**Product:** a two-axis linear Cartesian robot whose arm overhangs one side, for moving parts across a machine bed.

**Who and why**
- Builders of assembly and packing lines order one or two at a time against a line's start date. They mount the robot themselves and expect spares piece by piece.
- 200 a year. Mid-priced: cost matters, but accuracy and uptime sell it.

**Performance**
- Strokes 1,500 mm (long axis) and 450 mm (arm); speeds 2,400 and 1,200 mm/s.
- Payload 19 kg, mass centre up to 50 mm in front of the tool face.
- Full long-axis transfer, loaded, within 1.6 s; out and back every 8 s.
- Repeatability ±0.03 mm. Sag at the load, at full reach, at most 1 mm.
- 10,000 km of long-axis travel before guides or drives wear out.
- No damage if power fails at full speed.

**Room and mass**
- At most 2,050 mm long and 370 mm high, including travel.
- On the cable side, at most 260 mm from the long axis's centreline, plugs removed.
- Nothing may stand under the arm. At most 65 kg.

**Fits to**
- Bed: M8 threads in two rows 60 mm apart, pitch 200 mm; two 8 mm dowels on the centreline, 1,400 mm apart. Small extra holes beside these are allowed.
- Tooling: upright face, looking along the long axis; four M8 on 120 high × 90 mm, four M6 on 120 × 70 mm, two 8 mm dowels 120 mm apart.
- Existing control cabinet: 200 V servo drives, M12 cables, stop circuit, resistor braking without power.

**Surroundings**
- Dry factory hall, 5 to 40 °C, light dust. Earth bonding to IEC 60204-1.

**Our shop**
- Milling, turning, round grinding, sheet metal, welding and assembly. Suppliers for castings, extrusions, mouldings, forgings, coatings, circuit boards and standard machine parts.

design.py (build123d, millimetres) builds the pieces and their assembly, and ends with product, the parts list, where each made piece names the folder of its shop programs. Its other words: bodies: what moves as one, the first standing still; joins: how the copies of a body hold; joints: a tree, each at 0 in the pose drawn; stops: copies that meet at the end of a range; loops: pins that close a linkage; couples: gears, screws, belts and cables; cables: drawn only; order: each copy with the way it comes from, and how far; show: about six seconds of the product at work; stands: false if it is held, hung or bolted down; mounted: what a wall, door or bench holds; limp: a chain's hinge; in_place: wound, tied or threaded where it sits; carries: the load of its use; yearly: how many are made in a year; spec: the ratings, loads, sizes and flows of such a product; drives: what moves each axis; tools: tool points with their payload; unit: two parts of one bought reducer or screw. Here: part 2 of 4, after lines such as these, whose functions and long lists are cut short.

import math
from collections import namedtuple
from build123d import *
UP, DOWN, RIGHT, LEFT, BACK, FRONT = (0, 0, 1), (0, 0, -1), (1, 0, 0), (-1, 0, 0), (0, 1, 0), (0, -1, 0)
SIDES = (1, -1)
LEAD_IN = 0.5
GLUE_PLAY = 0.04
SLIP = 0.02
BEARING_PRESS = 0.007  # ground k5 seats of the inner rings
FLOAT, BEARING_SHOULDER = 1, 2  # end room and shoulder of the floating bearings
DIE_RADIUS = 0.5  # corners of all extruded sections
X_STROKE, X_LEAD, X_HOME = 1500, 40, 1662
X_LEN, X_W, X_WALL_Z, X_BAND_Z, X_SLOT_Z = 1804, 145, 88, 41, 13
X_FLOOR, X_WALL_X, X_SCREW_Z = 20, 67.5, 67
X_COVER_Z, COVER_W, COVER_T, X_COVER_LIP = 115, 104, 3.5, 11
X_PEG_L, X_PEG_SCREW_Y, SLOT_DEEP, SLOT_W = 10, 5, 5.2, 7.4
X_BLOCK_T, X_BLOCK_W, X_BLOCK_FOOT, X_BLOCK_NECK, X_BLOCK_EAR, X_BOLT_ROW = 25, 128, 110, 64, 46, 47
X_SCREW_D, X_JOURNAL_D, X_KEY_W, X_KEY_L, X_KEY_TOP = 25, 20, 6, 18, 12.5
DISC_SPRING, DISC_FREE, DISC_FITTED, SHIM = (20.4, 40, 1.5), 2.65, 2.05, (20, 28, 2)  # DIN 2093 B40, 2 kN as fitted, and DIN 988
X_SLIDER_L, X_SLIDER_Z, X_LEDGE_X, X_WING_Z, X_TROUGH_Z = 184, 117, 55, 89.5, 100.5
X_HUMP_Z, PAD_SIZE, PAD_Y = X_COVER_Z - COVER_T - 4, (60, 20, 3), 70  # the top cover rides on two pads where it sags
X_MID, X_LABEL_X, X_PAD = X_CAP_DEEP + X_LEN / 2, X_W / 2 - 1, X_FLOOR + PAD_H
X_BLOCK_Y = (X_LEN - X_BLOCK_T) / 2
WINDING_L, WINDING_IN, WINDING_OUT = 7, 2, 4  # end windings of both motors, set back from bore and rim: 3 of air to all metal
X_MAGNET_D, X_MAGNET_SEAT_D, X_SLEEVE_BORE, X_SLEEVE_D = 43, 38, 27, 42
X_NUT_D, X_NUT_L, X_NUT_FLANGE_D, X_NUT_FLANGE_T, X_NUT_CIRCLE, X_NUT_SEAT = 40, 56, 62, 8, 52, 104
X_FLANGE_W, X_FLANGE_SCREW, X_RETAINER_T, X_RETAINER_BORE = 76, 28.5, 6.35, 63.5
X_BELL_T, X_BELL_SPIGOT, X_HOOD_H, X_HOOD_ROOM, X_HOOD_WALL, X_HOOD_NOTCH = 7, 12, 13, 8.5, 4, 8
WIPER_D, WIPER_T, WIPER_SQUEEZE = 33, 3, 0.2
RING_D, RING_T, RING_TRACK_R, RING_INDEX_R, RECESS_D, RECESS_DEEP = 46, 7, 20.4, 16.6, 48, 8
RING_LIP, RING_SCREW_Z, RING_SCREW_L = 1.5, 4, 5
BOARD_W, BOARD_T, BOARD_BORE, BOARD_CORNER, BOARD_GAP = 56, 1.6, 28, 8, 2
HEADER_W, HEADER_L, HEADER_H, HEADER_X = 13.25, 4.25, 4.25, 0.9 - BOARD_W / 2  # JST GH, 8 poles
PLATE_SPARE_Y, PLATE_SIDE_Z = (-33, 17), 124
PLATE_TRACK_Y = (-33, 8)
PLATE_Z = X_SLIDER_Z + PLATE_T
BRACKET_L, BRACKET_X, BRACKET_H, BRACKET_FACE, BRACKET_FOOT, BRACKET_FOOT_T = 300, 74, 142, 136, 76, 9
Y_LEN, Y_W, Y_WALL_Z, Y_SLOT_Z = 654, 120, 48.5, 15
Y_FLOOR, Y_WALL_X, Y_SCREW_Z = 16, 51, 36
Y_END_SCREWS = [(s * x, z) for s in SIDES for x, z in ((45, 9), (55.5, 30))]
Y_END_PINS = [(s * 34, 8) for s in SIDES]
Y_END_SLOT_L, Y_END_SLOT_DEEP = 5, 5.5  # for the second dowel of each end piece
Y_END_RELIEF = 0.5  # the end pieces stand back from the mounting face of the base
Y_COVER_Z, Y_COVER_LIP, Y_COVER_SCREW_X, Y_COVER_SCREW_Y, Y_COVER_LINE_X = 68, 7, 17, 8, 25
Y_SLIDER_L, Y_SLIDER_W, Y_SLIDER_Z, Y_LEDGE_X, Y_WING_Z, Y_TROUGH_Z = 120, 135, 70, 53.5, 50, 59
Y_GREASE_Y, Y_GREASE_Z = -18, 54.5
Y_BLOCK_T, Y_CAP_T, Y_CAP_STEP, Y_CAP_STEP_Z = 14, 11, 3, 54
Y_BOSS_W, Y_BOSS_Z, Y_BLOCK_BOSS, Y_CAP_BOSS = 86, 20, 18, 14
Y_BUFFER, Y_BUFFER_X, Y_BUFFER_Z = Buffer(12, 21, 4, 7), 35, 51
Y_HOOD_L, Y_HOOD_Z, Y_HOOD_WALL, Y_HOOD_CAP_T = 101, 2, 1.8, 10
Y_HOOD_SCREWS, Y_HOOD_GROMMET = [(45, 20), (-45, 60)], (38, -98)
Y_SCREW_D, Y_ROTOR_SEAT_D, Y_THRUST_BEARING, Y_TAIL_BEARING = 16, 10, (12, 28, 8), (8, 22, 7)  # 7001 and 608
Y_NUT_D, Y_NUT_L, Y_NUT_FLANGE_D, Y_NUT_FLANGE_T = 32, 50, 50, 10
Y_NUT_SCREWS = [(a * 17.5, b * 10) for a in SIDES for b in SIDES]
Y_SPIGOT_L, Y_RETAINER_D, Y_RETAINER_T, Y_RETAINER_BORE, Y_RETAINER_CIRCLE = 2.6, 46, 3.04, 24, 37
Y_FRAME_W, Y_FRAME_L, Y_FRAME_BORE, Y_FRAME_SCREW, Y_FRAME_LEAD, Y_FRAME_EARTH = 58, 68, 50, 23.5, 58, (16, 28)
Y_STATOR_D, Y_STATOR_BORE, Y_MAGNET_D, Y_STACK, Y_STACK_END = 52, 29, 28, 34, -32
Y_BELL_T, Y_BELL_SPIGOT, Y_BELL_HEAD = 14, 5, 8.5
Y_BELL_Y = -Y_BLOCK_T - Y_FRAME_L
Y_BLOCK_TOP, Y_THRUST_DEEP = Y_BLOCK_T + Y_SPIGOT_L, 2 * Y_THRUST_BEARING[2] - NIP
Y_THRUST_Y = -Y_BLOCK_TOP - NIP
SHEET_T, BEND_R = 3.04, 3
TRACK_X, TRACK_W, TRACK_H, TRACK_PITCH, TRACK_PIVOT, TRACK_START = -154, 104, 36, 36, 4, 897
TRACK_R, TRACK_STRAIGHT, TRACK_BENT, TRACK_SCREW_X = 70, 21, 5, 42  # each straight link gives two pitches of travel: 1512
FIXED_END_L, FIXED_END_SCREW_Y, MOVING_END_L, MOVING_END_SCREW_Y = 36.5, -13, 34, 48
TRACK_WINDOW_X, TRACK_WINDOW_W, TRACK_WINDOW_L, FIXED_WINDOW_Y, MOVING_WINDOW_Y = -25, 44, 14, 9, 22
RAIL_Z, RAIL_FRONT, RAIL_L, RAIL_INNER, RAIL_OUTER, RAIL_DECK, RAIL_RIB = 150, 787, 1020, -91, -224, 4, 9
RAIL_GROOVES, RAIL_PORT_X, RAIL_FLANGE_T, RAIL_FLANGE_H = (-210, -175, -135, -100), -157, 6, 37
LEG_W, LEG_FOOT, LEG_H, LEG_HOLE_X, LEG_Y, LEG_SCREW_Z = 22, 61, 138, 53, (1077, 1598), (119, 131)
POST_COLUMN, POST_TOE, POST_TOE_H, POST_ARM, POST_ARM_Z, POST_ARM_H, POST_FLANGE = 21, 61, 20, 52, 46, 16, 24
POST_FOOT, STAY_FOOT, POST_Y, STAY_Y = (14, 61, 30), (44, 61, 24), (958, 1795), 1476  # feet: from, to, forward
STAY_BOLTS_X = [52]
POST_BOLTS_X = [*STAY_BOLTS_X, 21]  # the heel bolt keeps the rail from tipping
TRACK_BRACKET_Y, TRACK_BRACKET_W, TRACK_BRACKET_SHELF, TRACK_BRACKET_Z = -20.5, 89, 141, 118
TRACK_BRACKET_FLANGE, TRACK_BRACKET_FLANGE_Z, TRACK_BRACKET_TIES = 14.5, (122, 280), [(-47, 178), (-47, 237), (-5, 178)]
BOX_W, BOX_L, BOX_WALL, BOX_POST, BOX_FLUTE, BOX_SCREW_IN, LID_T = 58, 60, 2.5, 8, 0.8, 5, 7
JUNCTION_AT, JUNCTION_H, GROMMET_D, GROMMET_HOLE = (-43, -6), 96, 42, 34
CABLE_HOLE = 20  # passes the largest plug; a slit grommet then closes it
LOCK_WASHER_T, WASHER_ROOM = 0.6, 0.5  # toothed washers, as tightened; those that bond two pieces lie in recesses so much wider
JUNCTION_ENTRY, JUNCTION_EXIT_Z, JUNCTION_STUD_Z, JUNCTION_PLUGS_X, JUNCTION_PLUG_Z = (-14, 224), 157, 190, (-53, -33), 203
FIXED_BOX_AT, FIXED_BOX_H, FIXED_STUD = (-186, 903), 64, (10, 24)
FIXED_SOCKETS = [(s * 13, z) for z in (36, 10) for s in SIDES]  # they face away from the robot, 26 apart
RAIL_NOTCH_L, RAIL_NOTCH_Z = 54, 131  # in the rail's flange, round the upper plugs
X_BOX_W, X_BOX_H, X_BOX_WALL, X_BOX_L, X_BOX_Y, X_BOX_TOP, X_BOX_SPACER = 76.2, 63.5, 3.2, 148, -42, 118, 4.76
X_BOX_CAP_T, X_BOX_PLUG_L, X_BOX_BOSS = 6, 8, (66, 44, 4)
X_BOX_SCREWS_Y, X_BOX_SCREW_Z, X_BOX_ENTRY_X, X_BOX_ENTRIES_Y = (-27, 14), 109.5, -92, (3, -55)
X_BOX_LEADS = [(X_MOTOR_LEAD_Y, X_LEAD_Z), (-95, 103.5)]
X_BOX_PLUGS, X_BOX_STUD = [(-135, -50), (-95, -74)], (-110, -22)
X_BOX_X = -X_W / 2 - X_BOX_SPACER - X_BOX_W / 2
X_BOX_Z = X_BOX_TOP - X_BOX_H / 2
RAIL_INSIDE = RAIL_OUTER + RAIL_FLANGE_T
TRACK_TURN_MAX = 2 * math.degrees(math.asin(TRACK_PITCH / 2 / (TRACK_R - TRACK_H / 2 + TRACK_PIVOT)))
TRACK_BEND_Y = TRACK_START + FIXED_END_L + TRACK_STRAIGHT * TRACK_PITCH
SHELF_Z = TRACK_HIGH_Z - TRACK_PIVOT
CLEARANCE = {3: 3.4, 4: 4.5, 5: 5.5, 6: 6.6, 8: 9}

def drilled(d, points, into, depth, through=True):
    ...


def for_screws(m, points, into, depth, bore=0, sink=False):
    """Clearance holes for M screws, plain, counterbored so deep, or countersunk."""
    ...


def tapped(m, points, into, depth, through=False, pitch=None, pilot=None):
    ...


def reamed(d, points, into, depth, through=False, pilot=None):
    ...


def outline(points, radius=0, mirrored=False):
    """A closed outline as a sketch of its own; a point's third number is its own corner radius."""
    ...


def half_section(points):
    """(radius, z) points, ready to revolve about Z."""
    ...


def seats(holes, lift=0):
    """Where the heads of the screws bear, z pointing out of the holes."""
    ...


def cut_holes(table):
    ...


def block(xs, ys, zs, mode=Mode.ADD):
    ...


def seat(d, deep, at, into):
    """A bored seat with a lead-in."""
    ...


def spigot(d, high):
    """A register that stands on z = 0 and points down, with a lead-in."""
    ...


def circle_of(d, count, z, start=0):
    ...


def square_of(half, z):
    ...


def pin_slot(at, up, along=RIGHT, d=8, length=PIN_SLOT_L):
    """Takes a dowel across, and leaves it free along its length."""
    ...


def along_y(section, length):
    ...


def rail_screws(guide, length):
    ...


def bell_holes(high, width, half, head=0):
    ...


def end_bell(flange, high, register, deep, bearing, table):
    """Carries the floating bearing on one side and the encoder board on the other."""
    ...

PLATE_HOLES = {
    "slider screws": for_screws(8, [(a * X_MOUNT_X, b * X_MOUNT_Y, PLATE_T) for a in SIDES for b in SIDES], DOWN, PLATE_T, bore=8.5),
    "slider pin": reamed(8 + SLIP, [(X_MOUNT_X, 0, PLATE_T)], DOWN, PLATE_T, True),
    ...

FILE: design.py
# The end pieces of the Y axis lie on z = 0, z pointing away from the base, y up from its underside.
def y_end_outline():
    half = Y_W / 2
    return outline([(half - 8, Y_END_RELIEF), (half, 7), (half, Y_WING_Z - 4), (half - 2, Y_WING_Z + 1), (COVER_W / 2, Y_CAP_STEP_Z + 1, 7), (COVER_W / 2, Y_COVER_Z, 2.5)], 2, True)


def y_boss_outline():
    return outline([(Y_BOSS_W / 2, Y_BOSS_Z), (Y_BOSS_W / 2, Y_COVER_Z - COVER_T)], 3, True)


def y_end_slot():
    return pin_slot((*Y_END_PINS[1], 0), DOWN, d=4, length=Y_END_SLOT_L)


def y_end_holes(thick, boss, head):
    return {"base screws": for_screws(4, [(x, y, thick) for x, y in Y_END_SCREWS], DOWN, thick, bore=head),
            "pin": reamed(4 + SLIP, [(*Y_END_PINS[0], 0)], UP, 6),
            "buffers": tapped(Y_BUFFER.m, [(s * Y_BUFFER_X, Y_BUFFER_Z, -boss) for s in SIDES], UP, Y_BUFFER.stud + 2),
            "cover screws": tapped(3, [(s * Y_COVER_SCREW_X, Y_COVER_Z - COVER_T, -Y_COVER_SCREW_Y) for s in SIDES], FRONT, 8)}


Y_BLOCK_HOLES = {
    **y_end_holes(Y_BLOCK_T, Y_BLOCK_BOSS, 7),
    "retainer screws": tapped(3, [(x, Y_SCREW_Z + y, z) for x, y, z in circle_of(Y_RETAINER_CIRCLE, 4, Y_BLOCK_TOP)], DOWN, 8),
    "motor screws": tapped(4, [(x, Y_SCREW_Z + y, z) for x, y, z in square_of(Y_FRAME_SCREW, Y_BLOCK_T)], DOWN, 8),
    "motor cap screws": tapped(5, [(x, y, Y_BLOCK_T) for x, y in Y_HOOD_SCREWS], DOWN, 8),
    "bond washers": drilled(10 + WASHER_ROOM, [(x, y, Y_BLOCK_T) for x, y in Y_HOOD_SCREWS], DOWN, LOCK_WASHER_T),
}


def make_y_bearing_block():
    with BuildPart() as register:
        spigot(Y_FRAME_BORE, Y_SPIGOT_L)
    with BuildPart() as part:
        extrude(y_end_outline(), amount=Y_BLOCK_T)
        extrude(y_boss_outline(), amount=-Y_BLOCK_BOSS)
        with Locations(Pos(0, Y_SCREW_Z, Y_BLOCK_T) * Rot(180, 0, 0)):
            add(register.part)
        seat(Y_THRUST_BEARING[1], Y_THRUST_DEEP, (0, Y_SCREW_Z, Y_BLOCK_TOP), DOWN)
        with Locations((0, Y_SCREW_Z)):
            Cylinder(Y_RETAINER_BORE / 2, 4 * Y_BLOCK_BOSS, mode=Mode.SUBTRACT)
        extrude(y_end_slot(), amount=-Y_END_SLOT_DEEP, mode=Mode.SUBTRACT)
        cut_holes(Y_BLOCK_HOLES)
    return part.part


Y_CAP_HOLES = y_end_holes(Y_CAP_T, Y_CAP_BOSS, 4)
Y_CAP_RIB = (15, 27, 0.8)  # flute across the outer face: from, to, deep
Y_CAP_ROOM_D, Y_CAP_ROOM_DEEP, Y_CAP_NOTCH = 18, Y_TAIL_BEARING[2] + 4, 7.5
Y_CAP_NOTCH_DEEP = SLOT_DEEP + 1.5  # between the round corners a nut sinks to the T-slot's floor


def y_cap_notches():
    """Nuts drop through them into the T-slots."""
    with BuildSketch() as notches:
        with Locations(*[(s * Y_W / 2, Y_SLOT_Z) for s in SIDES]):
            RectangleRounded(2 * Y_CAP_NOTCH_DEEP, SLOT_W, 2.5)
    return notches.sketch


def make_y_end_cap():
    with BuildPart() as part:
        extrude(y_end_outline(), amount=Y_CAP_T)
        extrude(y_boss_outline(), amount=-Y_CAP_BOSS)
        block((-Y_W, Y_W), (Y_CAP_STEP_Z, Y_COVER_Z + 1), (Y_CAP_T - Y_CAP_STEP, Y_CAP_T), Mode.SUBTRACT)
        block((-Y_W, Y_W), Y_CAP_RIB[:2], (Y_CAP_T - Y_CAP_RIB[2], Y_CAP_T), Mode.SUBTRACT)
        extrude(y_cap_notches(), amount=Y_CAP_NOTCH, mode=Mode.SUBTRACT)
        seat(Y_TAIL_BEARING[1], Y_TAIL_BEARING[2] + FLOAT, (0, Y_SCREW_Z, -Y_CAP_BOSS), UP)
        seat(Y_CAP_ROOM_D, Y_CAP_ROOM_DEEP, (0, Y_SCREW_Z, -Y_CAP_BOSS), UP)
        extrude(y_end_slot(), amount=-Y_END_SLOT_DEEP, mode=Mode.SUBTRACT)
        cut_holes(Y_CAP_HOLES)
    return part.part


def make_y_bearing_retainer():
    with BuildPart() as part:
        with BuildSketch():
            Circle(Y_RETAINER_D / 2)
            Circle(Y_RETAINER_BORE / 2, mode=Mode.SUBTRACT)
            with Locations(*circle_of(Y_RETAINER_CIRCLE, 4, 0)):
                Circle(CLEARANCE[3] / 2, mode=Mode.SUBTRACT)
        extrude(amount=Y_RETAINER_T)
    return part.part


def y_frame_outline():
    return outline([(Y_FRAME_W / 2, -Y_FRAME_W / 2), (Y_FRAME_W / 2, Y_FRAME_W / 2)], 4, True)


def y_frame_section(stock=0):
    with BuildSketch() as section:
        add(y_frame_outline())
        Circle(Y_FRAME_BORE / 2 - stock, mode=Mode.SUBTRACT)
        with Locations(*square_of(Y_FRAME_SCREW, 0)):
            Circle(CLEARANCE[4] / 2, mode=Mode.SUBTRACT)
    return section.sketch


Y_FRAME_HOLES = {"motor lead": drilled(9, [(Y_FRAME_W / 2, 0, Y_FRAME_LEAD)], LEFT, 5), "earth": tapped(4, [(Y_FRAME_W / 2, *Y_FRAME_EARTH)], LEFT, 10.5, True)}
Y_STATOR_DEEP = Y_STACK_END - Y_BELL_Y


def make_y_motor_frame():
    with BuildPart() as part:
        extrude(y_frame_section(), amount=Y_FRAME_L)
        seat(Y_FRAME_BORE, 2, (0, 0, 0), UP)
        seat(Y_STATOR_D, Y_STATOR_DEEP, (0, 0, Y_FRAME_L), DOWN)
        cut_holes(Y_FRAME_HOLES)
    return part.part


Y_BELL_HOLES = bell_holes(Y_BELL_T, Y_FRAME_W, Y_FRAME_SCREW, Y_BELL_HEAD)


def make_y_end_bell():
    return end_bell(y_frame_outline(), Y_BELL_T, Y_STATOR_D, Y_BELL_SPIGOT, Y_TAIL_BEARING, Y_BELL_HOLES)


def y_hood_outline(inset=0):
    half, low, high = COVER_W / 2 - inset, Y_HOOD_Z + inset, Y_COVER_Z - inset
    return outline([(half - 6, low), (half, low + 6), (half, high, 3 - inset)], 1.5, True)


def y_hood_section():
    with BuildSketch() as section:
        add(y_hood_outline())
        add(y_hood_outline(Y_HOOD_WALL), mode=Mode.SUBTRACT)
        for x, y in Y_HOOD_SCREWS:
            with Locations((x, y)):
                Circle(4.4)
                with Locations((math.copysign(4, x), 0)):
                    Rectangle(4, 3)
                Circle(CLEARANCE[5] / 2, mode=Mode.SUBTRACT)
    return section.sketch


Y_HOOD_HOLES = {"grommet": drilled(CABLE_HOLE, [(Y_HOOD_GROMMET[0], Y_COVER_Z, -Y_HOOD_GROMMET[1] - Y_BLOCK_T)], FRONT, Y_HOOD_WALL)}


def make_y_motor_cover():
    with BuildPart() as part:
        extrude(y_hood_section(), amount=Y_HOOD_L)
        cut_holes(Y_HOOD_HOLES)
    return part.part


Y_HOOD_CAP_HOLES = {"screws": for_screws(5, [(x, y, Y_HOOD_CAP_T) for x, y in Y_HOOD_SCREWS], DOWN, Y_HOOD_CAP_T, bore=7)}
Y_HOOD_CAP_DEEP, Y_HOOD_CAP_CHAMFER = 7, 1


def y_hood_cap_room():
    return outline([(38, Y_HOOD_Z + 5), (38, Y_COVER_Z - 5)], 7, True)


def make_y_motor_cap():
    with BuildPart() as part:
        extrude(y_hood_outline(), amount=Y_HOOD_CAP_T)
        chamfer(part.faces().sort_by(Axis.Z)[-1].edges(), Y_HOOD_CAP_CHAMFER)
        extrude(y_hood_cap_room(), amount=Y_HOOD_CAP_DEEP, mode=Mode.SUBTRACT)
        cut_holes(Y_HOOD_CAP_HOLES)
    return part.part


# ---------------------------------------------------------------- track rail, legs and bracket

def rail_section():
    low, deck = RAIL_Z - RAIL_RIB, RAIL_Z - RAIL_DECK
    spans = sorted([*[(x - 4.5, x + 4.5) for x in RAIL_GROOVES[1:-1]], (RAIL_PORT_X - 9, RAIL_PORT_X + 4.5)])
    ribs = [p for a, b in spans for p in ((a, deck), (a, low, 1.5), (b, low, 1.5), (b, deck))]
    with BuildSketch() as section:
        add(outline([(RAIL_OUTER + 8, RAIL_Z, 2), (RAIL_OUTER, low, 2), (RAIL_OUTER, RAIL_Z - RAIL_FLANGE_H, 1.5), (RAIL_INSIDE, RAIL_Z - RAIL_FLANGE_H, 1.5), (RAIL_INSIDE, low),
                     (RAIL_GROOVES[0] + 4.5, low, 1.5), (RAIL_GROOVES[0] + 4.5, deck), *ribs,
                     (RAIL_GROOVES[-1] - 6, deck), (RAIL_GROOVES[-1] - 6, low, 1.5), (RAIL_INNER, low, 1.5), (RAIL_INNER, RAIL_Z, 1.5)], DIE_RADIUS))
        with Locations(*[(x, RAIL_Z - 4.5) for x in RAIL_GROOVES]):
            Circle(2.4, mode=Mode.SUBTRACT)
            Rectangle(3, 5, align=(Align.CENTER, Align.MIN), mode=Mode.SUBTRACT)
        with Locations((RAIL_PORT_X, RAIL_Z - RAIL_RIB / 2)):
            Circle(1.65, mode=Mode.SUBTRACT)
    return section.sketch


def box_corners(z, at=(0, 0)):
    return [(at[0] + a * (BOX_W / 2 - BOX_SCREW_IN), at[1] + b * (BOX_L / 2 - BOX_SCREW_IN), z) for a in SIDES for b in SIDES]


POST_SCREW_Y = -POST_FLANGE / 2 - 4
RAIL_SUPPORTS_Y = [*LEG_Y, *[y + POST_SCREW_Y for y in (*POST_Y, STAY_Y)]]
RAIL_WINDOW = (TRACK_X + TRACK_WINDOW_X, TRACK_START + FIXED_WINDOW_Y - RAIL_FRONT)
RAIL_HOLES = {
    "track screws": tapped(4, [(TRACK_X + s * TRACK_SCREW_X, TRACK_START + FIXED_END_SCREW_Y - RAIL_FRONT, RAIL_Z) for s in SIDES], DOWN, RAIL_DECK, True),
    "box screws": for_screws(4, box_corners(RAIL_Z, (FIXED_BOX_AT[0], FIXED_BOX_AT[1] - RAIL_FRONT)), DOWN, RAIL_RIB, sink=True),
    "bond washers": drilled(8 + WASHER_ROOM, box_corners(RAIL_Z - RAIL_RIB, (FIXED_BOX_AT[0], FIXED_BOX_AT[1] - RAIL_FRONT))[2:], UP, LOCK_WASHER_T),
    "leg screws": tapped(4, [(RAIL_OUTER, y - RAIL_FRONT, z) for y in RAIL_SUPPORTS_Y for z in LEG_SCREW_Z], RIGHT, RAIL_FLANGE_T, True),
}


def track_window(at):
    with BuildSketch() as window:
        with Locations(at):
            RectangleRounded(TRACK_WINDOW_W, TRACK_WINDOW_L, 4)
    return window.sketch


def rail_notch():
    with BuildSketch() as notch:
        with Locations((RAIL_OUTER + RAIL_FLANGE_T / 2, FIXED_BOX_AT[1] - RAIL_FRONT)):
            RectangleRounded(RAIL_FLANGE_T + 16, RAIL_NOTCH_L, 7)
    return notch.sketch


def make_track_rail():
    with BuildPart() as part:
        extrude(Plane.XZ * rail_section(), amount=RAIL_L, dir=BACK)
        extrude(Pos(0, 0, RAIL_Z) * track_window(RAIL_WINDOW), amount=-RAIL_RIB, mode=Mode.SUBTRACT)
        extrude(rail_notch(), amount=RAIL_NOTCH_Z, mode=Mode.SUBTRACT)
        cut_holes(RAIL_HOLES)
    return part.part


def bent_strip(a, b):
    """Section of a right-angle bend whose outer corner is the origin, with legs a along x and b along y."""
    return outline([(0, 0, BEND_R + SHEET_T), (a, 0), (a, SHEET_T), (SHEET_T, SHEET_T, BEND_R), (SHEET_T, b), (0, b)])


BED_HOLE_D, SHEET_CORNER = CLEARANCE[6], 2
LEG_HOLES = {"rail screws": for_screws(4, [(SHEET_T, 0, z) for z in LEG_SCREW_Z], LEFT, SHEET_T)}


def make_rail_leg():
    with BuildPart() as part:
        along_y(bent_strip(LEG_FOOT, LEG_H), LEG_W)
        fillet(part.edges().filter_by(Axis.Z).group_by(Axis.X)[-1], SHEET_CORNER)
        with Locations((LEG_HOLE_X, 0)):
            Hole(BED_HOLE_D / 2)
        cut_holes(LEG_HOLES)
    return part.part


BEND_ZONE = BEND_R + SHEET_T
POST_FLANGE_Z = BEND_ZONE + 3
POST_HOLES = {"rail screws": for_screws(4, [(SHEET_T, POST_SCREW_Y, z) for z in LEG_SCREW_Z], LEFT, SHEET_T)}


def post_web():
    """(x, z) of the flat web, between the two bends."""
    return outline([(BEND_ZONE, BEND_ZONE), (POST_TOE, BEND_ZONE), (POST_TOE, POST_TOE_H, 6), (POST_COLUMN, POST_TOE_H, 4), (POST_COLUMN, POST_ARM_Z, 4), (POST_ARM, POST_ARM_Z, 6),
                    (POST_ARM, POST_ARM_Z + POST_ARM_H, 6), (POST_COLUMN, POST_ARM_Z + POST_ARM_H, 4), (POST_COLUMN, LEG_H, 3), (BEND_ZONE, LEG_H)])


def post_holes(foot, bolts):
    return [(x, -foot[2] / 2 - 4.5) for x in bolts]


def rail_post(foot, bolts):
    """A web across the rail, with a flange for the rail and a foot, both bent forward."""
    with BuildPart() as part:
        extrude(Plane.XZ * post_web(), amount=SHEET_T, dir=FRONT)
        extrude(Plane((0, 0, POST_FLANGE_Z), x_dir=RIGHT, z_dir=DOWN) * bent_strip(BEND_ZONE + 1, POST_FLANGE), amount=LEG_H - POST_FLANGE_Z, dir=UP)
        extrude(Plane((foot[0], 0, 0), x_dir=FRONT, z_dir=LEFT) * bent_strip(foot[2], BEND_ZONE + 1), amount=foot[1] - foot[0], dir=RIGHT)
        with Locations(*post_holes(foot, bolts)):
            Hole(BED_HOLE_D / 2, 2 * SHEET_T)
        cut_holes(POST_HOLES)
    return part.part


def make_rail_post():
    return rail_post(POST_FOOT, POST_BOLTS_X)


def make_rail_stay():
    return rail_post(STAY_FOOT, STAY_BOLTS_X)


# The track bracket's origin lies on its face against the XY plate, midway along it, at the height of the bed.
SHELF_WINDOW = (TRACK_X + TRACK_WINDOW_X + X_W / 2, TRACK_BEND_Y - MOVING_WINDOW_Y - X_HOME - TRACK_BRACKET_Y)
TRACK_BRACKET_CUT = {
    "plate screws": for_screws(5, [(-SHEET_T, y - TRACK_BRACKET_Y, PLATE_SIDE_Z) for y in PLATE_TRACK_Y], RIGHT, SHEET_T),
    "grommet": drilled(CABLE_HOLE, [(-SHEET_T, JUNCTION_ENTRY[0] - TRACK_BRACKET_Y, JUNCTION_ENTRY[1])], RIGHT, SHEET_T),
}
SHELF_HOLES = {"track screws": for_screws(4, [(TRACK_X + s * TRACK_SCREW_X + X_W / 2, TRACK_BEND_Y - MOVING_END_SCREW_Y - X_HOME - TRACK_BRACKET_Y, SHELF_Z) for s in SIDES], DOWN, SHEET_T)}
TRACK_BRACKET_HOLES = {
    "spare": tapped(3, [(-14, -36, SHELF_Z)], DOWN, SHEET_T, True),
    "tie mounts": tapped(3, [(0, y - TRACK_BRACKET_Y, z) for y, z in TRACK_BRACKET_TIES], LEFT, SHEET_T, True),
}
BEND_RELIEF = 3


def make_track_bracket():
    half, (low, high) = TRACK_BRACKET_W / 2, TRACK_BRACKET_FLANGE_Z
    with BuildPart() as part:
        extrude(Plane((0, 0, SHELF_Z), x_dir=LEFT, z_dir=FRONT) * bent_strip(TRACK_BRACKET_SHELF, SHELF_Z - TRACK_BRACKET_Z), amount=half, both=True)
        fillet(part.edges().filter_by(Axis.Z).group_by(Axis.X)[0], SHEET_CORNER)
        for s in SIDES:
            block((-SHEET_T, 0), (s * (half - BEND_ZONE), s * half), (TRACK_BRACKET_Z, high + BEND_RELIEF), Mode.SUBTRACT)
            extrude(Plane((0, s * half, low), x_dir=LEFT, z_dir=(0, 0, s)) * bent_strip(TRACK_BRACKET_FLANGE, BEND_ZONE + 1), amount=high - low, dir=UP)
        extrude(Pos(0, 0, SHELF_Z) * track_window(SHELF_WINDOW), amount=-SHEET_T, mode=Mode.SUBTRACT)
        cut_holes({**TRACK_BRACKET_CUT, **SHELF_HOLES, **TRACK_BRACKET_HOLES})
    return part.part


# ---------------------------------------------------------------- boxes

def box_outline():
    return outline([(BOX_W / 2, -BOX_L / 2), (BOX_W / 2, BOX_L / 2)], 2.5, True)


def box_section():
    """Four corner posts with screw ports; the front wall lies back between them."""
    x, y = BOX_W / 2 - BOX_WALL, BOX_L / 2 - BOX_WALL
    px, py = BOX_W / 2 - BOX_POST - 1, BOX_L / 2 - BOX_POST - 1
    with BuildSketch() as section:
        add(box_outline())
        add(outline([(px + 1, -BOX_L), (px + 1, -BOX_L / 2), (px, BOX_FLUTE - BOX_L / 2)], mirrored=True), mode=Mode.SUBTRACT)
        add(outline([(px, BOX_FLUTE - y), (px, -py, 3), (x, -py), (x, py), (px, py, 3), (px, y)], 1, True), mode=Mode.SUBTRACT)
        with Locations(*box_corners(0)):
            Circle(1.65, mode=Mode.SUBTRACT)
    return section.sketch


def port_threads(high):
    return {"top ports": tapped(4, box_corners(high), DOWN, 14), "bottom ports": tapped(4, box_corners(0), UP, 14)}


SOCKET_THREAD, SOCKET_PITCH = 12, 1
JUNCTION_Z = PLATE_Z + LID_T
JUNCTION_HOLES = {
    **port_threads(JUNCTION_H),
    "grommet": drilled(GROMMET_HOLE, [(BOX_W / 2, 0, JUNCTION_H / 2)], LEFT, BOX_WALL),
    "cable entry": drilled(CABLE_HOLE + 4, [(-BOX_W / 2, JUNCTION_ENTRY[0] - JUNCTION_AT[1], JUNCTION_ENTRY[1] - JUNCTION_Z)], RIGHT, BOX_WALL),
    "leads": drilled(CABLE_HOLE, [(0, BOX_L / 2, JUNCTION_EXIT_Z - JUNCTION_Z)], FRONT, BOX_WALL),
    "earth": for_screws(4, [(0, BOX_L / 2, JUNCTION_STUD_Z - JUNCTION_Z)], FRONT, BOX_WALL),
}


def make_junction_box():
    with BuildPart() as part:
        extrude(box_section(), amount=JUNCTION_H)
        cut_holes(JUNCTION_HOLES)
    return part.part


FIXED_BOX_HOLES = {
    **port_threads(FIXED_BOX_H),
    "sockets": drilled(SOCKET_THREAD + 0.3, [(-BOX_W / 2, y, z) for y, z in FIXED_SOCKETS], RIGHT, BOX_WALL),
    "earth": for_screws(4, [(FIXED_STUD[0], BOX_L / 2, FIXED_STUD[1])], FRONT, BOX_WALL),
}


def make_fixed_connector_box():
    with BuildPart() as part:
        extrude(box_section(), amount=FIXED_BOX_H)
        cut_holes(FIXED_BOX_HOLES)
    return part.part


LID_SCREWS = for_screws(4, box_corners(LID_T), DOWN, LID_T, sink=True)
LID_ROOM_D = 44
LID_HOLES = {"screws": LID_SCREWS}
JUNCTION_FOOT_HOLES = {"screws": LID_SCREWS, "plate screws": for_screws(4, [(JUNCTION_AT[0] - x, y - JUNCTION_AT[1], 0) for x, y, _ in PLATE_HOLES["junction box"].points], UP, LID_T)}


def lid(table):
    with BuildPart() as part:
        extrude(box_outline(), amount=LID_T)
        cut_holes(table)
    return part.part


def make_junction_box_lid():
    with BuildPart() as part:
        add(lid(LID_HOLES))
        Cylinder(LID_ROOM_D / 2, 2 * (LID_T - BOX_WALL), mode=Mode.SUBTRACT)
        Hole(GROMMET_HOLE / 2)
    return part.part


def make_junction_box_foot():
    return lid(JUNCTION_FOOT_HOLES)


def make_fixed_box_lid():
    return lid(LID_HOLES)


X_BOX_CAP_SCREW_Y = (X_BOX_L - X_BOX_PLUG_L) / 2
X_BOX_HOLES = {
    "slider screws": for_screws(4, [(X_BOX_W / 2, y - X_BOX_Y, X_BOX_SCREW_Z - X_BOX_Z) for y in X_BOX_SCREWS_Y], LEFT, X_BOX_WALL),
    "leads": drilled(CABLE_HOLE, [(X_BOX_W / 2, y - X_BOX_Y, z - X_BOX_Z) for y, z in X_BOX_LEADS], LEFT, X_BOX_WALL),
    "key access": drilled(9, [(-X_BOX_W / 2, y - X_BOX_Y, X_BOX_SCREW_Z - X_BOX_Z) for y in X_BOX_SCREWS_Y], RIGHT, X_BOX_WALL),
    "cable entries": drilled(CABLE_HOLE, [(X_BOX_ENTRY_X - X_BOX_X, y - X_BOX_Y, X_BOX_H / 2) for y in X_BOX_ENTRIES_Y], DOWN, X_BOX_WALL),
    "earth": for_screws(4, [(X_BOX_STUD[0] - X_BOX_X, X_BOX_STUD[1] - X_BOX_Y, -X_BOX_H / 2)], UP, X_BOX_WALL),
    "cap screws": for_screws(3, [(s * 20, end * X_BOX_CAP_SCREW_Y, -X_BOX_H / 2) for end in SIDES for s in SIDES], UP, X_BOX_WALL),
}
X_BOX_R = 3.5


def x_box_outline(inset=0):
    return outline([(X_BOX_W / 2 - inset, inset - X_BOX_H / 2), (X_BOX_W / 2 - inset, X_BOX_H / 2 - inset)], X_BOX_R - inset if inset <= X_BOX_WALL else 2, True)


def make_x_connector_box():
    with BuildPart() as part:
        with BuildSketch() as tube:
            add(x_box_outline())
            add(x_box_outline(X_BOX_WALL), mode=Mode.SUBTRACT)
        along_y(tube.sketch, X_BOX_L)
        cut_holes(X_BOX_HOLES)
    return part.part


X_BOX_PLAY, X_BOX_BOSS_LOW, X_BOX_BOSS_CHAMFER = 0.2, 5, 1.5
X_BOX_CAP_HOLES = {"screws": tapped(3, [(x, X_BOX_WALL + X_BOX_PLAY - X_BOX_H / 2, -X_BOX_PLUG_L / 2) for x, _, _ in X_BOX_HOLES["cap screws"].points[:2]], BACK, 6.5)}


def x_box_boss():
    with BuildSketch() as boss:
        with Locations((0, -X_BOX_BOSS_LOW)):
            SlotOverall(*X_BOX_BOSS[:2])
    return boss.sketch


def x_box_cap_room():
    return outline([(X_BOX_W / 2 - 7, 15 - X_BOX_H / 2), (X_BOX_W / 2 - 7, X_BOX_H / 2 - 7)], 7, True)


def make_x_connector_cap():
    with BuildPart() as part:
        extrude(x_box_outline(), amount=X_BOX_CAP_T)
        extrude(x_box_boss(), amount=X_BOX_CAP_T + X_BOX_BOSS[2])
        chamfer(part.faces().sort_by(Axis.Z)[-1].edges(), X_BOX_BOSS_CHAMFER)
        extrude(x_box_outline(X_BOX_WALL + X_BOX_PLAY), amount=-X_BOX_PLUG_L)
        extrude(Pos(0, 0, X_BOX_CAP_T / 2) * x_box_cap_room(), amount=-2 * X_BOX_PLUG_L, mode=Mode.SUBTRACT)
        cut_holes(X_BOX_CAP_HOLES)
    return part.part


SPACER_Y, SPACER_Z = (X_BOX_SCREWS_Y[0] - 10, X_BOX_SCREWS_Y[1] + 8), (X_BOX_SCREW_Z - 6, X_BOX_SCREW_Z + 6)


def spacer_outline():
    return outline([(y, z) for y, z in ((SPACER_Y[0], SPACER_Z[0]), (SPACER_Y[1], SPACER_Z[0]), (SPACER_Y[1], SPACER_Z[1]), (SPACER_Y[0], SPACER_Z[1]))], 2)


def make_x_connector_spacer():
    with BuildPart() as part:
        with BuildSketch():
            add(spacer_outline())
            with Locations(*[(y, X_BOX_SCREW_Z) for y in X_BOX_SCREWS_Y]):
                Circle(CLEARANCE[5] / 2, mode=Mode.SUBTRACT)
            with Locations(X_BOX_LEADS[0]):
                Circle(CABLE_HOLE / 2 + 3, mode=Mode.SUBTRACT)  # room for the grommet
        extrude(amount=X_BOX_SPACER)
    return part.part


# ---------------------------------------------------------------- bought pieces

def turned(points):
    with BuildPart() as part:
        revolve(half_section(points), Axis.Z)
    return part.part


def tube(bore, d, low, high):
    return turned([(bore / 2, low), (d / 2, low), (d / 2, high), (bore / 2, high)])


def socket_screw(head, m, length, top, key, deep):
    with BuildPart() as part:
        revolve(half_section([(0, -length), (m / 2 - 0.4, -length), (m / 2, 0.4 - length), *head, (0, top)]), Axis.Z)
        with BuildSketch(Plane.XY.offset(top)):
            RegularPolygon(key / 2, 6, major_radius=False)
        extrude(amount=-deep, mode=Mode.SUBTRACT)
    return part.part


def make_cap_screw(m, length):
    r, key = {3: (2.75, 2.5), 4: (3.5, 3), 5: (4.25, 4), 8: (6.5, 6)}[m]
    return socket_screw([(m / 2, 0), (r, 0), (r, 0.9 * m), (r - 0.1 * m, m)], m, length, m, key, 0.55 * m)


def make_button_screw(m, length):
    r = 0.95 * m
    return socket_screw([(m / 2, 0), (r, 0), (r, 0.08 * m), (0.9 * r, 0.22 * m), (0.45 * r, 0.55 * m)], m, length, 0.55 * m, {3: 2, 4: 2.5}[m], 0.35 * m)


def make_countersunk_screw(m, length):
    return socket_screw([(m / 2, -0.62 * m), (1.12 * m, 0)], m, length, 0, {3: 2, 4: 2.5}[m], 0.44 * m)


def make_set_screw(m, length):
    return socket_screw([(m / 2, 0)], m, length, 0, m / 2, 0.45 * m)


def make_hexagon_bolt(length):
    with BuildPart() as part:
        with BuildSketch():
            RegularPolygon(6.5, 6, major_radius=False)
        extrude(amount=5.3)
        revolve(half_section([(0, 0), (8, 0), (8, 4.3), (6.5, 5.3), (0, 5.3)]), Axis.Z, mode=Mode.INTERSECT)
        revolve(half_section([(0, -length), (3.4, -length), (4, 0.6 - length), (4, 0), (0, 0)]), Axis.Z)
    return part.part


def make_nyloc_nut():
    with BuildPart() as part:
        with BuildSketch():
            RegularPolygon(3.5, 6, major_radius=False)
        extrude(amount=3.2)
        revolve(half_section([(0, 3.2), (3.3, 3.2), (2.8, 5), (0, 5)]), Axis.Z)
        Hole(2)
    return part.part


WASHER_T = 1.4


def make_contact_washer():
    """Its teeth bite through the anodising; drawn flat, as tightened"""
    return tube(8.2, 16, 0, WASHER_T)


def make_disc_spring():
    """As fitted; its inner edge bears on z = 0."""
    bore, d, thick = DISC_SPRING
    return turned([(bore / 2, 0), (d / 2, DISC_FITTED - thick), (d / 2, DISC_FITTED), (bore / 2, thick)])


def make_lock_washer(m, inside=False):
    """Its teeth stand round the rim, or inside."""
    with BuildPart() as part:
        add(tube(m + 0.3, 2 * m, 0, LOCK_WASHER_T))
        with PolarLocations(m / 2 if inside else m, 8):
            Box(0.4 * m, 0.25 * m, 2, mode=Mode.SUBTRACT)
    return part.part


def make_dowel(d, length):
    r, lead = d / 2, d / 10
    return turned([(0, 0), (r - lead, 0), (r, lead), (r, length - lead), (r - lead, length), (0, length)])


def make_inner_ring(bearing):
    bore, d, width = bearing
    return tube(bore, bore + 0.32 * (d - bore), 0, width)


def make_outer_ring(bearing):
    bore, d, width = bearing
    inner, rim = (bore + 0.32 * (d - bore)) / 2 + 0.05, (d - 0.32 * (d - bore)) / 2
    return turned([(inner, 0.3), (rim, 0.3), (rim, 0), (d / 2, 0), (d / 2, width), (rim, width), (rim, width - 0.3), (inner, width - 0.3)])


def rail_profile(guide, play=0):
    half, waist, top = guide.size / 2 + play, 0.4 * guide.size + play, guide.rail_h
    return outline([(half, 0), (half, 0.45 * top), (waist, 0.55 * top), (waist, 0.7 * top), (half, 0.8 * top), (half, top + play)], mirrored=True)


def rail_holes(guide, length):
    return for_screws(guide.m, [(0, y, guide.rail_h) for y in rail_screws(guide, length)], DOWN, guide.rail_h, bore=guide.rail_h - guide.under_head)

def make_profile_rail(guide, length):
    with BuildPart() as part:
        along_y(rail_profile(guide), length)
        cut_holes({"screws": rail_holes(guide, length)})
    return part.part


def block_threads(guide):
    return square_of(guide.holes / 2, guide.high)


def make_guide_block(guide, port=None):
    """A steel body between end caps with their seals; the grease port, with its O-ring, lies on top of one cap."""
    with BuildPart() as part:
        for length, inset in ((guide.body, 0), (guide.long, 0.4)):
            along_y(outline([(guide.wide / 2 - inset, guide.sole), (guide.wide / 2 - inset, guide.high - inset)], mirrored=True), length)
        if port:
            with Locations((0, port, guide.high)):
                Cylinder(4, 1, align=(Align.CENTER, Align.CENTER, Align.MAX))
                Hole(1.2, guide.high)
        extrude(Plane.XZ * rail_profile(guide, 0.05), amount=guide.long, both=True, mode=Mode.SUBTRACT)
        with Locations(*block_threads(guide)):
            Hole(guide.m / 2, guide.deep)
    return part.part


X_TENSION_NUT, Y_LOCKNUT = (X_JOURNAL_D, 32, 7.7), (Y_THRUST_BEARING[0], 22, 5.4)


def make_locknut(m, d, thick):
    """Slotted, with a friction ring; its narrow face is at z = 0."""
    with BuildPart() as part:
        revolve(half_section([(m / 2, 0), (d / 2 - 2.5, 0), (d / 2, 1.4), (d / 2, thick), (m / 2, thick)]), Axis.Z)
        with PolarLocations(d / 2, 4):
            Box(4, 3.5, 3 * thick, mode=Mode.SUBTRACT)
    return part.part


def make_stator(d, bore, stack):
    """Its laminations end at z = 0; the end windings stand out on both sides."""
    r, coil, inner = (d - GLUE_PLAY) / 2, d / 2 - WINDING_OUT, bore / 2 + WINDING_IN
    return turned([(bore / 2, -stack), (inner, -stack), (inner, -stack - WINDING_L, 1), (coil, -stack - WINDING_L, 2), (coil, -stack), (r, -stack),
                   (r, 0), (coil, 0), (coil, WINDING_L, 2), (inner, WINDING_L, 1), (inner, 0), (bore / 2, 0)])


def make_magnet_rotor(seat_d, d, stack):
    return tube(seat_d + GLUE_PLAY, d, -stack, 0)


def ring_screw(bearing):
    """Where the set screw's socket lies when its tip bears on the shaft."""
    return Plane((0, (bearing[0] + BEARING_PRESS) / 2 + RING_SCREW_L, -RING_SCREW_Z), z_dir=BACK).location


def make_encoder_ring(bearing, long):
    """Its face, at z = 0, bears 32 pole pairs and, further in, one index pole; the hub reaches back to the bearing."""
    r, hub = bearing[0] / 2 + SLIP, bearing[0] / 2 + 1.8
    lip = [(r, -RING_LIP), (X_SLEEVE_BORE / 2, -RING_LIP), (X_SLEEVE_BORE / 2, 0)] if bearing[0] > X_SLEEVE_BORE else [(r, 0)]
    with BuildPart() as part:
        revolve(half_section([*lip, (RING_D / 2, 0), (RING_D / 2, -RING_T), (hub, -RING_T), (hub, -long), (r, -long)]), Axis.Z)
        with Locations(ring_screw(bearing)):
            Hole(1.5, RING_SCREW_L + 1)
            Cylinder(CLEARANCE[3] / 2, RING_D / 2, align=(Align.CENTER, Align.CENTER, Align.MIN), mode=Mode.SUBTRACT)
    return part.part


def make_wiper():
    return tube(X_SCREW_D - 2 * WIPER_SQUEEZE, WIPER_D, -WIPER_T, 0)


def key_outline():
    with BuildSketch(Plane.XZ) as key:
        SlotOverall(X_KEY_L, X_KEY_W, rotation=90)
    return key.sketch


def make_key():
    with BuildPart() as part:
        extrude(Pos(0, -X_KEY_TOP) * key_outline(), amount=X_KEY_W, dir=BACK)
    return part.part


X_SHOULDER, X_SCREW_END, X_STRETCH_GAP = X_LEN / 2 - X_BLOCK_T, X_LEN / 2 + 15, 1
X_SPRINGS_END = X_LEN / 2 + SHIM[2] + 2 * DISC_FITTED


def make_x_ball_screw():
    """One shoulder bears on its end block. The other journal slides in its bore, and two disc springs keep the shaft stretched
    with 1.5 to 2.5 kN while it is up to 20 K warmer or colder than the base."""
    r, journal = X_SCREW_D / 2, (X_JOURNAL_D - SLIP) / 2
    with BuildPart() as part:
        revolve(half_section([(0, -X_SCREW_END), (journal - 1, -X_SCREW_END), (journal, 1 - X_SCREW_END), (journal, X_STRETCH_GAP - X_SHOULDER), (r, X_STRETCH_GAP - X_SHOULDER),
                              (r, X_SHOULDER), (journal, X_SHOULDER), (journal, X_SCREW_END - 1), (journal - 1, X_SCREW_END), (0, X_SCREW_END)]), Axis.Z)
        with Locations(*[(0, 0, end * X_BLOCK_Y) for end in SIDES]):
            add(make_key(), mode=Mode.SUBTRACT)
    return part.part


X_NUT_HOLES = {"screws": for_screws(4, circle_of(X_NUT_CIRCLE, 6, X_NUT_FLANGE_T), DOWN, X_NUT_FLANGE_T, bore=4.4)}
Y_NUT_HOLES = {"screws": for_screws(4, [(x, y, Y_NUT_FLANGE_T) for x, y in Y_NUT_SCREWS], DOWN, Y_NUT_FLANGE_T, bore=4.4)}


def ball_nut(screw, d, length, flange, thick, flats, table):
    r, bore = (d - SLIP) / 2, screw / 2 + 0.05
    with BuildPart() as part:
        revolve(half_section([(bore, -length), (r - 1, -length), (r, 1 - length), (r, 0), (flange / 2, 0), (flange / 2, thick), (bore, thick)]), Axis.Z)
        Box(2 * flange, flats, 4 * length, mode=Mode.INTERSECT)
        cut_holes(table)
    return part.part


def make_x_ball_nut():
    return ball_nut(X_SCREW_D, X_NUT_D, X_NUT_L, X_NUT_FLANGE_D, X_NUT_FLANGE_T, 2 * X_NUT_FLANGE_D, X_NUT_HOLES)


def make_y_ball_nut():
    """A groove leads the grease from either side to the hole into its ball track."""
    groove = -Y_SLIDER_L / 2 - Y_GREASE_Y
    with BuildPart() as part:
        add(ball_nut(Y_SCREW_D, Y_NUT_D, Y_NUT_L, Y_NUT_FLANGE_D, Y_NUT_FLANGE_T, Y_NUT_D + 2, Y_NUT_HOLES))
        add(tube(Y_NUT_D - 3, Y_NUT_D, groove - 2, groove + 2), mode=Mode.SUBTRACT)
        cut_holes({"grease": drilled(3, [(0, -Y_NUT_D / 2, groove)], BACK, Y_NUT_D / 2)})
    return part.part


Y_FAR_Y, Y_THREAD_END = Y_LEN - Y_CAP_BOSS, Y_THRUST_Y + 2


def make_y_ball_screw():
    """Screw and motor shaft in one piece."""
    rotor, screwed, r = (d / 2 for d in (Y_ROTOR_SEAT_D, Y_THRUST_BEARING[0], Y_SCREW_D))
    tail, thrust = ((bearing[0] + BEARING_PRESS) / 2 for bearing in (Y_TAIL_BEARING, Y_THRUST_BEARING))
    tip, bearing, shoulder, end = Y_BELL_Y - Y_BELL_T, Y_BELL_Y + Y_BELL_SPIGOT, Y_THRUST_Y + 2 * Y_THRUST_BEARING[2], Y_FAR_Y + Y_TAIL_BEARING[2] + 1
    return turned([(0, tip), (tail - LEAD_IN, tip), (tail, tip + LEAD_IN), (tail, bearing), (rotor, bearing), (rotor, Y_STACK_END), (screwed, Y_STACK_END),
                   (screwed, Y_THREAD_END), (thrust, Y_THREAD_END + 1), (thrust, shoulder), (r, shoulder), (r, Y_FAR_Y - 3), (thrust, Y_FAR_Y - 1), (thrust, Y_FAR_Y), (tail, Y_FAR_Y), (tail, end - LEAD_IN), (tail - LEAD_IN, end), (0, end)])


def make_buffer(size):
    return turned([(0, -size.stud), (size.m / 2, -size.stud), (size.m / 2, 0), (size.d / 2, 0), (size.d / 2, size.long, 2), (0, size.long)])


def make_glide_pad():
    with BuildPart() as part:
        Box(*PAD_SIZE, align=(Align.CENTER, Align.CENTER, Align.MIN))
        chamfer(part.faces().sort_by(Axis.Z)[-1].edges().filter_by(Axis.X), 1)
    return part.part


def make_grease_nipple():
    with BuildPart() as part:
        revolve(half_section([(0.8, -5.5), (3, -5.5), (3, 0), (2, 0), (2, 3.5), (3.2, 4.8), (3.2, 5.6), (1.6, 7), (0.8, 7)]), Axis.Z)
        with BuildSketch():
            RegularPolygon(3.5, 6, major_radius=False)
            Circle(0.8, mode=Mode.SUBTRACT)
        extrude(amount=2.5)
    return part.part


def make_flush_nipple():
    return turned([(0.8, -6), (3, -6), (3, 0), (2.4, 0), (0.8, -1.5)])


def make_membrane_grommet():
    r, neck = GROMMET_D / 2, GROMMET_HOLE / 2
    return turned([(0, 0.2), (neck - 2, 0.2), (neck - 1, 2.5, 0.8), (r, 2.5, 2), (r, 0), (neck, 0), (neck, -BOX_WALL), (neck + 1, -BOX_WALL), (neck - 0.5, -BOX_WALL - 2),
                   (neck - 2.5, -BOX_WALL - 2), (neck - 2.5, -0.8), (0, -0.8)])


def make_grommet(wall, bore):
    """It is slit, and goes round the cable once the plug is through the hole. The slit is drawn shut"""
    neck = CABLE_HOLE / 2
    return turned([(bore / 2, 1.5), (neck + 2, 1.5, 1), (neck + 2, 0), (neck, 0), (neck, -wall), (neck + 0.8, -wall), (neck, -wall - 1.5), (bore / 2, -wall - 1.5)])


def make_notch_grommet():
    """Closes the notch of the X encoder cover round the lead."""
    wall, half = (-X_FLANGE_W / 2, X_HOOD_WALL - X_FLANGE_W / 2), X_HOOD_NOTCH / 2
    with BuildPart() as part:
        block(wall, (-half - WIPER_SQUEEZE, half + WIPER_SQUEEZE), (0, X_HOOD_ROOM))
        for face, way in zip(wall, (-1, 1)):
            block((face, face + 1.5 * way), (-half - 2, half + 2), (0, X_HOOD_ROOM))
        cut_holes({"lead": drilled(3.5, [(wall[0] - 2, 0, BOARD_GAP + BOARD_T + HEADER_H / 2)], RIGHT, 2 * X_HOOD_WALL)})
    return part.part


TRACK_CABLES = [(-10, 6.5), (-20, 6), (-30, 6.5), (-40, 6)]  # place across the track and diameter
CLAMP_SQUEEZE, CLAMP_FLANGE = 0.5, (38, 19, 4)
TIE_BASE_T, TIE_LOOP_AT, TIE_LOOP_H = 3, 8, 6.9


def make_cable_clamp(wall):
    """The window squeezes it onto the cables; its flange, below the wall, takes their pull."""
    with BuildPart() as part:
        with BuildSketch():
            RectangleRounded(TRACK_WINDOW_W + 2 * CLAMP_SQUEEZE, TRACK_WINDOW_L + 2 * CLAMP_SQUEEZE, 4 + CLAMP_SQUEEZE)
        extrude(amount=-wall)
        with Locations((0, 0, -wall)):
            Box(*CLAMP_FLANGE, align=(Align.CENTER, Align.CENTER, Align.MAX))
        for lane, d in TRACK_CABLES:
            with Locations((lane - TRACK_WINDOW_X, 0)):
                Hole(d / 2)
    return part.part


def make_tie_mount():
    """The tie's loop stands beside the screw, and the cable runs along X."""
    with BuildPart() as part:
        block((-4.5, 4.5), (-4.5, TIE_LOOP_AT + 3.5), (0, TIE_BASE_T))
        with Locations(Pos(0, TIE_LOOP_AT, TIE_LOOP_H) * Rot(0, 90, 0)):
            Cylinder(4.3, 3.6)
            Cylinder(3.25, 3.6, mode=Mode.SUBTRACT)
        Hole(CLEARANCE[3] / 2)
    return part.part


SOCKET_BACK, SOCKET_NUT_T, SOCKET_NOSE = 10, 3, 14


def make_socket():
    """Goes through the wall, whose outside is z = 0, from within. Takes an M12 cable connector, IEC 61076-2."""
    r, floor = SOCKET_THREAD / 2, SOCKET_NUT_T + 1
    with BuildPart() as part:
        revolve(half_section([(0, -SOCKET_BACK), (r - 0.5, -SOCKET_BACK), (r - 0.5, -BOX_WALL - 3), (r + 1, -BOX_WALL - 3), (r + 1, -BOX_WALL), (r, -BOX_WALL),
                              (r, SOCKET_NOSE), (r - 1.1, SOCKET_NOSE), (r - 1.1, floor), (0, floor)]), Axis.Z)
        block((r - 2.3, r - 1), (-0.6, 0.6), (floor, SOCKET_NOSE))  # key
    return part.part


def make_socket_nut():
    with BuildPart() as part:
        with BuildSketch():
            RegularPolygon(7.5, 6, major_radius=False)
            Circle(SOCKET_THREAD / 2, mode=Mode.SUBTRACT)
        extrude(amount=SOCKET_NUT_T)
    return part.part


# Wire-to-wire connectors lie along X from the receptacle's back, on a pad at z = 0: length, width and height of each half, and their mated length.
Connector = namedtuple("Connector", "receptacle plug mated")
MINI_FIT, MICRO_FIT = Connector((19.6, 9.6, 9.6), (23.9, 12, 11.6), 34), Connector((14, 12.85, 6.85), (16.9, 15.85, 8.3), 24)
HOLDER_W, HOLDER_T, TIE_W, TIE_T = 16, 5.4, 2.5, 1


def connector_axis(kind):
    return HOLDER_T + kind.plug[2] / 2


def make_receptacle(kind):
    with BuildPart() as part:
        with Locations((0, 0, connector_axis(kind))):
            Box(*kind.receptacle, align=(Align.MIN, Align.CENTER, Align.CENTER))
    return part.part


def make_plug(kind):
    with BuildPart() as part:
        with Locations((kind.mated, 0, connector_axis(kind))):
            Box(*kind.plug, align=(Align.MAX, Align.CENTER, Align.CENTER))
        add(make_receptacle(kind), mode=Mode.SUBTRACT)
    return part.part


def make_connector_holder(kind):
    length, width, high = kind.plug
    with BuildPart() as part:
        with Locations((kind.mated - HOLDER_W / 2, 0, 0)):
            Box(HOLDER_W, HOLDER_W, HOLDER_T, align=(Align.CENTER, Align.CENTER, Align.MIN))
        with Locations((kind.mated - HOLDER_W / 2, 0, connector_axis(kind))):
            Box(TIE_W, width + 2 * TIE_T, high + 2 * TIE_T)
            Box(length, width, high, mode=Mode.SUBTRACT)
    return part.part


def make_encoder_header():
    with BuildPart() as part:
        block((0, HEADER_L), (-HEADER_W / 2, HEADER_W / 2), (0, HEADER_H))
        block((0, HEADER_L - 1), (1 - HEADER_W / 2, HEADER_W / 2 - 1), (0.6, HEADER_H - 0.6), Mode.SUBTRACT)
    return part.part


def make_encoder_plug():
    with BuildPart() as part:
        block((-2.5, HEADER_L - 1), (1 - HEADER_W / 2, HEADER_W / 2 - 1), (0.6, HEADER_H - 0.6))
    return part.part


def make_board_spacer():
    return tube(3.2, 6, 0, BOARD_GAP)


LUG_T, LUG_L, LUG_AXIS = 0.8, 14, 2.2


def make_earth_terminal():
    with BuildPart() as part:
        with BuildSketch():
            Circle(4)
            Rectangle(LUG_L, 4, align=(Align.MIN, Align.CENTER))
            Circle(2.15, mode=Mode.SUBTRACT)
        extrude(amount=LUG_T)
        with Locations(Pos(LUG_L - 3, 0, LUG_AXIS) * Rot(0, 90, 0)):
            Cylinder(2, 6)
    return part.part


# A track link turns about X
TRACK_FLOOR, TRACK_SKIN, TRACK_PIN_D, TRACK_EYE_W = TRACK_PIVOT - TRACK_H, 2, 5.6, 7
TRACK_HALF, TRACK_SOLE_T, CHEEK_EYE_D, CHEEK_EYE_H = TRACK_W / 2, 3.5, 7, 21


def track_tongue(radius, lobe, y, angle):
    """Side view of the part of a link that reaches back into the one before."""
    with BuildSketch(Plane.YZ) as tongue:
        with Locations((y, 0)):
            Circle(radius)
        add(outline([(y + 1, 0), (y + 1, -2 * radius), (y - 2 * radius * math.tan(math.radians(angle)), -2 * radius), (y, 0)]), mode=Mode.INTERSECT)
        with Locations((y, 0)):
            Circle(lobe)
    return tongue.sketch


def track_body(length, pinned, eyed):
    reach, inner = -TRACK_FLOOR - TRACK_SKIN, TRACK_HALF - 2 * TRACK_SKIN
    with BuildPart() as part:
        side = [(0.1, TRACK_FLOOR), (length - 0.1, TRACK_FLOOR), (length - 0.1, 0), (length - 1.6, TRACK_PIVOT), (1.6, TRACK_PIVOT), (0.1, 0)]
        extrude(Plane.YZ * outline(side), amount=TRACK_HALF, both=True)
        for s in SIDES:
            block((s, s * inner), (-1, length + 1), (-reach, TRACK_PIVOT - TRACK_SKIN), Mode.SUBTRACT)
        if eyed:
            block((-1, 1), (length - 22, length + 1), (-reach, TRACK_PIVOT - TRACK_SKIN), Mode.SUBTRACT)
        for s in SIDES:
            way, eye = (s, 0, 0), Pos(s * (inner - TRACK_EYE_W / 2), 0, 0) * Rot(0, 90, 0)
            if eyed:
                extrude(Pos(s * inner, 0, 0) * track_tongue(reach, TRACK_PIVOT + 0.2, length, TRACK_TURN_MAX + 1), amount=TRACK_SKIN, dir=way, mode=Mode.SUBTRACT)
                with Locations(Pos(0, length, 0) * eye):
                    Cylinder(TRACK_PIVOT - 0.05, TRACK_EYE_W - 0.4)
                    Cylinder(TRACK_PIN_D / 2 + 0.1, TRACK_EYE_W, mode=Mode.SUBTRACT)
            if pinned:
                extrude(Pos(s * inner, 0, 0) * track_tongue(reach - 0.3, TRACK_PIVOT - 0.05, 0, TRACK_TURN_MAX), amount=TRACK_SKIN - 0.2, dir=way)
                with Locations(eye):
                    Cylinder(TRACK_PIVOT + 0.2, TRACK_EYE_W, mode=Mode.SUBTRACT)
                    Cylinder(TRACK_PIN_D / 2, TRACK_EYE_W)
        if pinned:
            with BuildSketch(Plane.YZ):
                add(Plane.YZ.to_local_coords(track_tongue(reach - 0.3, 1, 0, TRACK_TURN_MAX)))
                Circle(reach - 2, mode=Mode.SUBTRACT)
                with Locations((1.5, -reach)):
                    Rectangle(2, 3)
            extrude(amount=inner + 0.5, both=True)
    return part.part


def make_track_link():
    return track_body(TRACK_PITCH, True, True)


def track_end(body, mouth, way, face, window_y, screw_y):
    """An end link: cheeks and a sole with a comb lead away from its mouth; face is the z of the side that is screwed down."""
    up = 1 if face < 0 else -1
    sole, far = (face, face + up * TRACK_SOLE_T), mouth + way * 24
    with BuildPart() as part:
        add(body)
        for s in SIDES:
            cheek = [(mouth - way * 2, face), (far, face), (far, face + up * 7), (mouth + way * 8, face + up * (TRACK_H - 2), 5), (mouth - way * 2, face + up * (TRACK_H - 2))]
            extrude(Plane.YZ.offset(s * (TRACK_HALF - 3)) * outline(cheek), amount=4, dir=(s, 0, 0))
            with Locations(Pos(s * TRACK_HALF, mouth + way * 5.5, face + up * CHEEK_EYE_H) * Rot(0, 90, 0)):
                Cylinder(CHEEK_EYE_D / 2 + 2, 4)
                Cylinder(CHEEK_EYE_D / 2, 8, mode=Mode.SUBTRACT)
        block((-TRACK_HALF, TRACK_HALF), (mouth + way * 4, far), sole)
        for k in range(10):
            x = (k - 4.5) * 9.8
            block((x - 2.2, x + 2.2), (far, far + way * 10), sole)
            block((x - 3.4, x + 3.4), (far + way * 10, far + way * 13), sole)
        with Locations((TRACK_WINDOW_X, window_y, face)):
            Box(TRACK_WINDOW_W, TRACK_WINDOW_L, 2 * TRACK_SKIN + 0.2, mode=Mode.SUBTRACT)
        with Locations(*[(s * TRACK_SCREW_X, screw_y, face) for s in SIDES]):
            Cylinder(CLEARANCE[4] / 2, 8, mode=Mode.SUBTRACT)
    return part.part


def make_track_fixed_end():
    return track_end(track_body(FIXED_END_L, False, True), 0, -1, TRACK_FLOOR, FIXED_WINDOW_Y, FIXED_END_SCREW_Y)


def make_track_moving_end():
    return track_end(track_body(MOVING_END_L, True, False), MOVING_END_L, 1, TRACK_PIVOT, MOVING_WINDOW_Y, MOVING_END_SCREW_Y)


# ---------------------------------------------------------------- places

def on(place, *tables, lift=0):
    return [place * p for holes in tables for p in seats(holes, lift)]


ALONG, AGAINST, HALF_TURN, UPSIDE_DOWN = Rot(-90, 0, 0), Rot(90, 0, 0), Rot(0, 0, 180), Rot(0, 180, 0)  # z along y, z against y
X_AXIS, CARRIAGE = Pos(0, X_MID, 0), Pos(0, X_HOME, 0)
X_SHAFT = Pos(0, X_MID, X_SCREW_Z) * ALONG
X_ROTOR = CARRIAGE * Pos(0, 0, X_SCREW_Z) * ALONG
X_BELL = CARRIAGE * Pos(0, -X_SLIDER_L / 2, X_SCREW_Z) * AGAINST
X_BLOCKS = [X_AXIS * turn * Pos(0, X_BLOCK_Y, X_PAD) for turn in (Location(), HALF_TURN)]
X_CAPS = [X_AXIS * turn * Pos(0, -X_LEN / 2, 0) * AGAINST for turn in (HALF_TURN, Location())]
PLATE = CARRIAGE * Pos(0, 0, X_SLIDER_Z)
BRACKET = CARRIAGE * Pos(BRACKET_X, BRACKET_FACE, PLATE_Z)
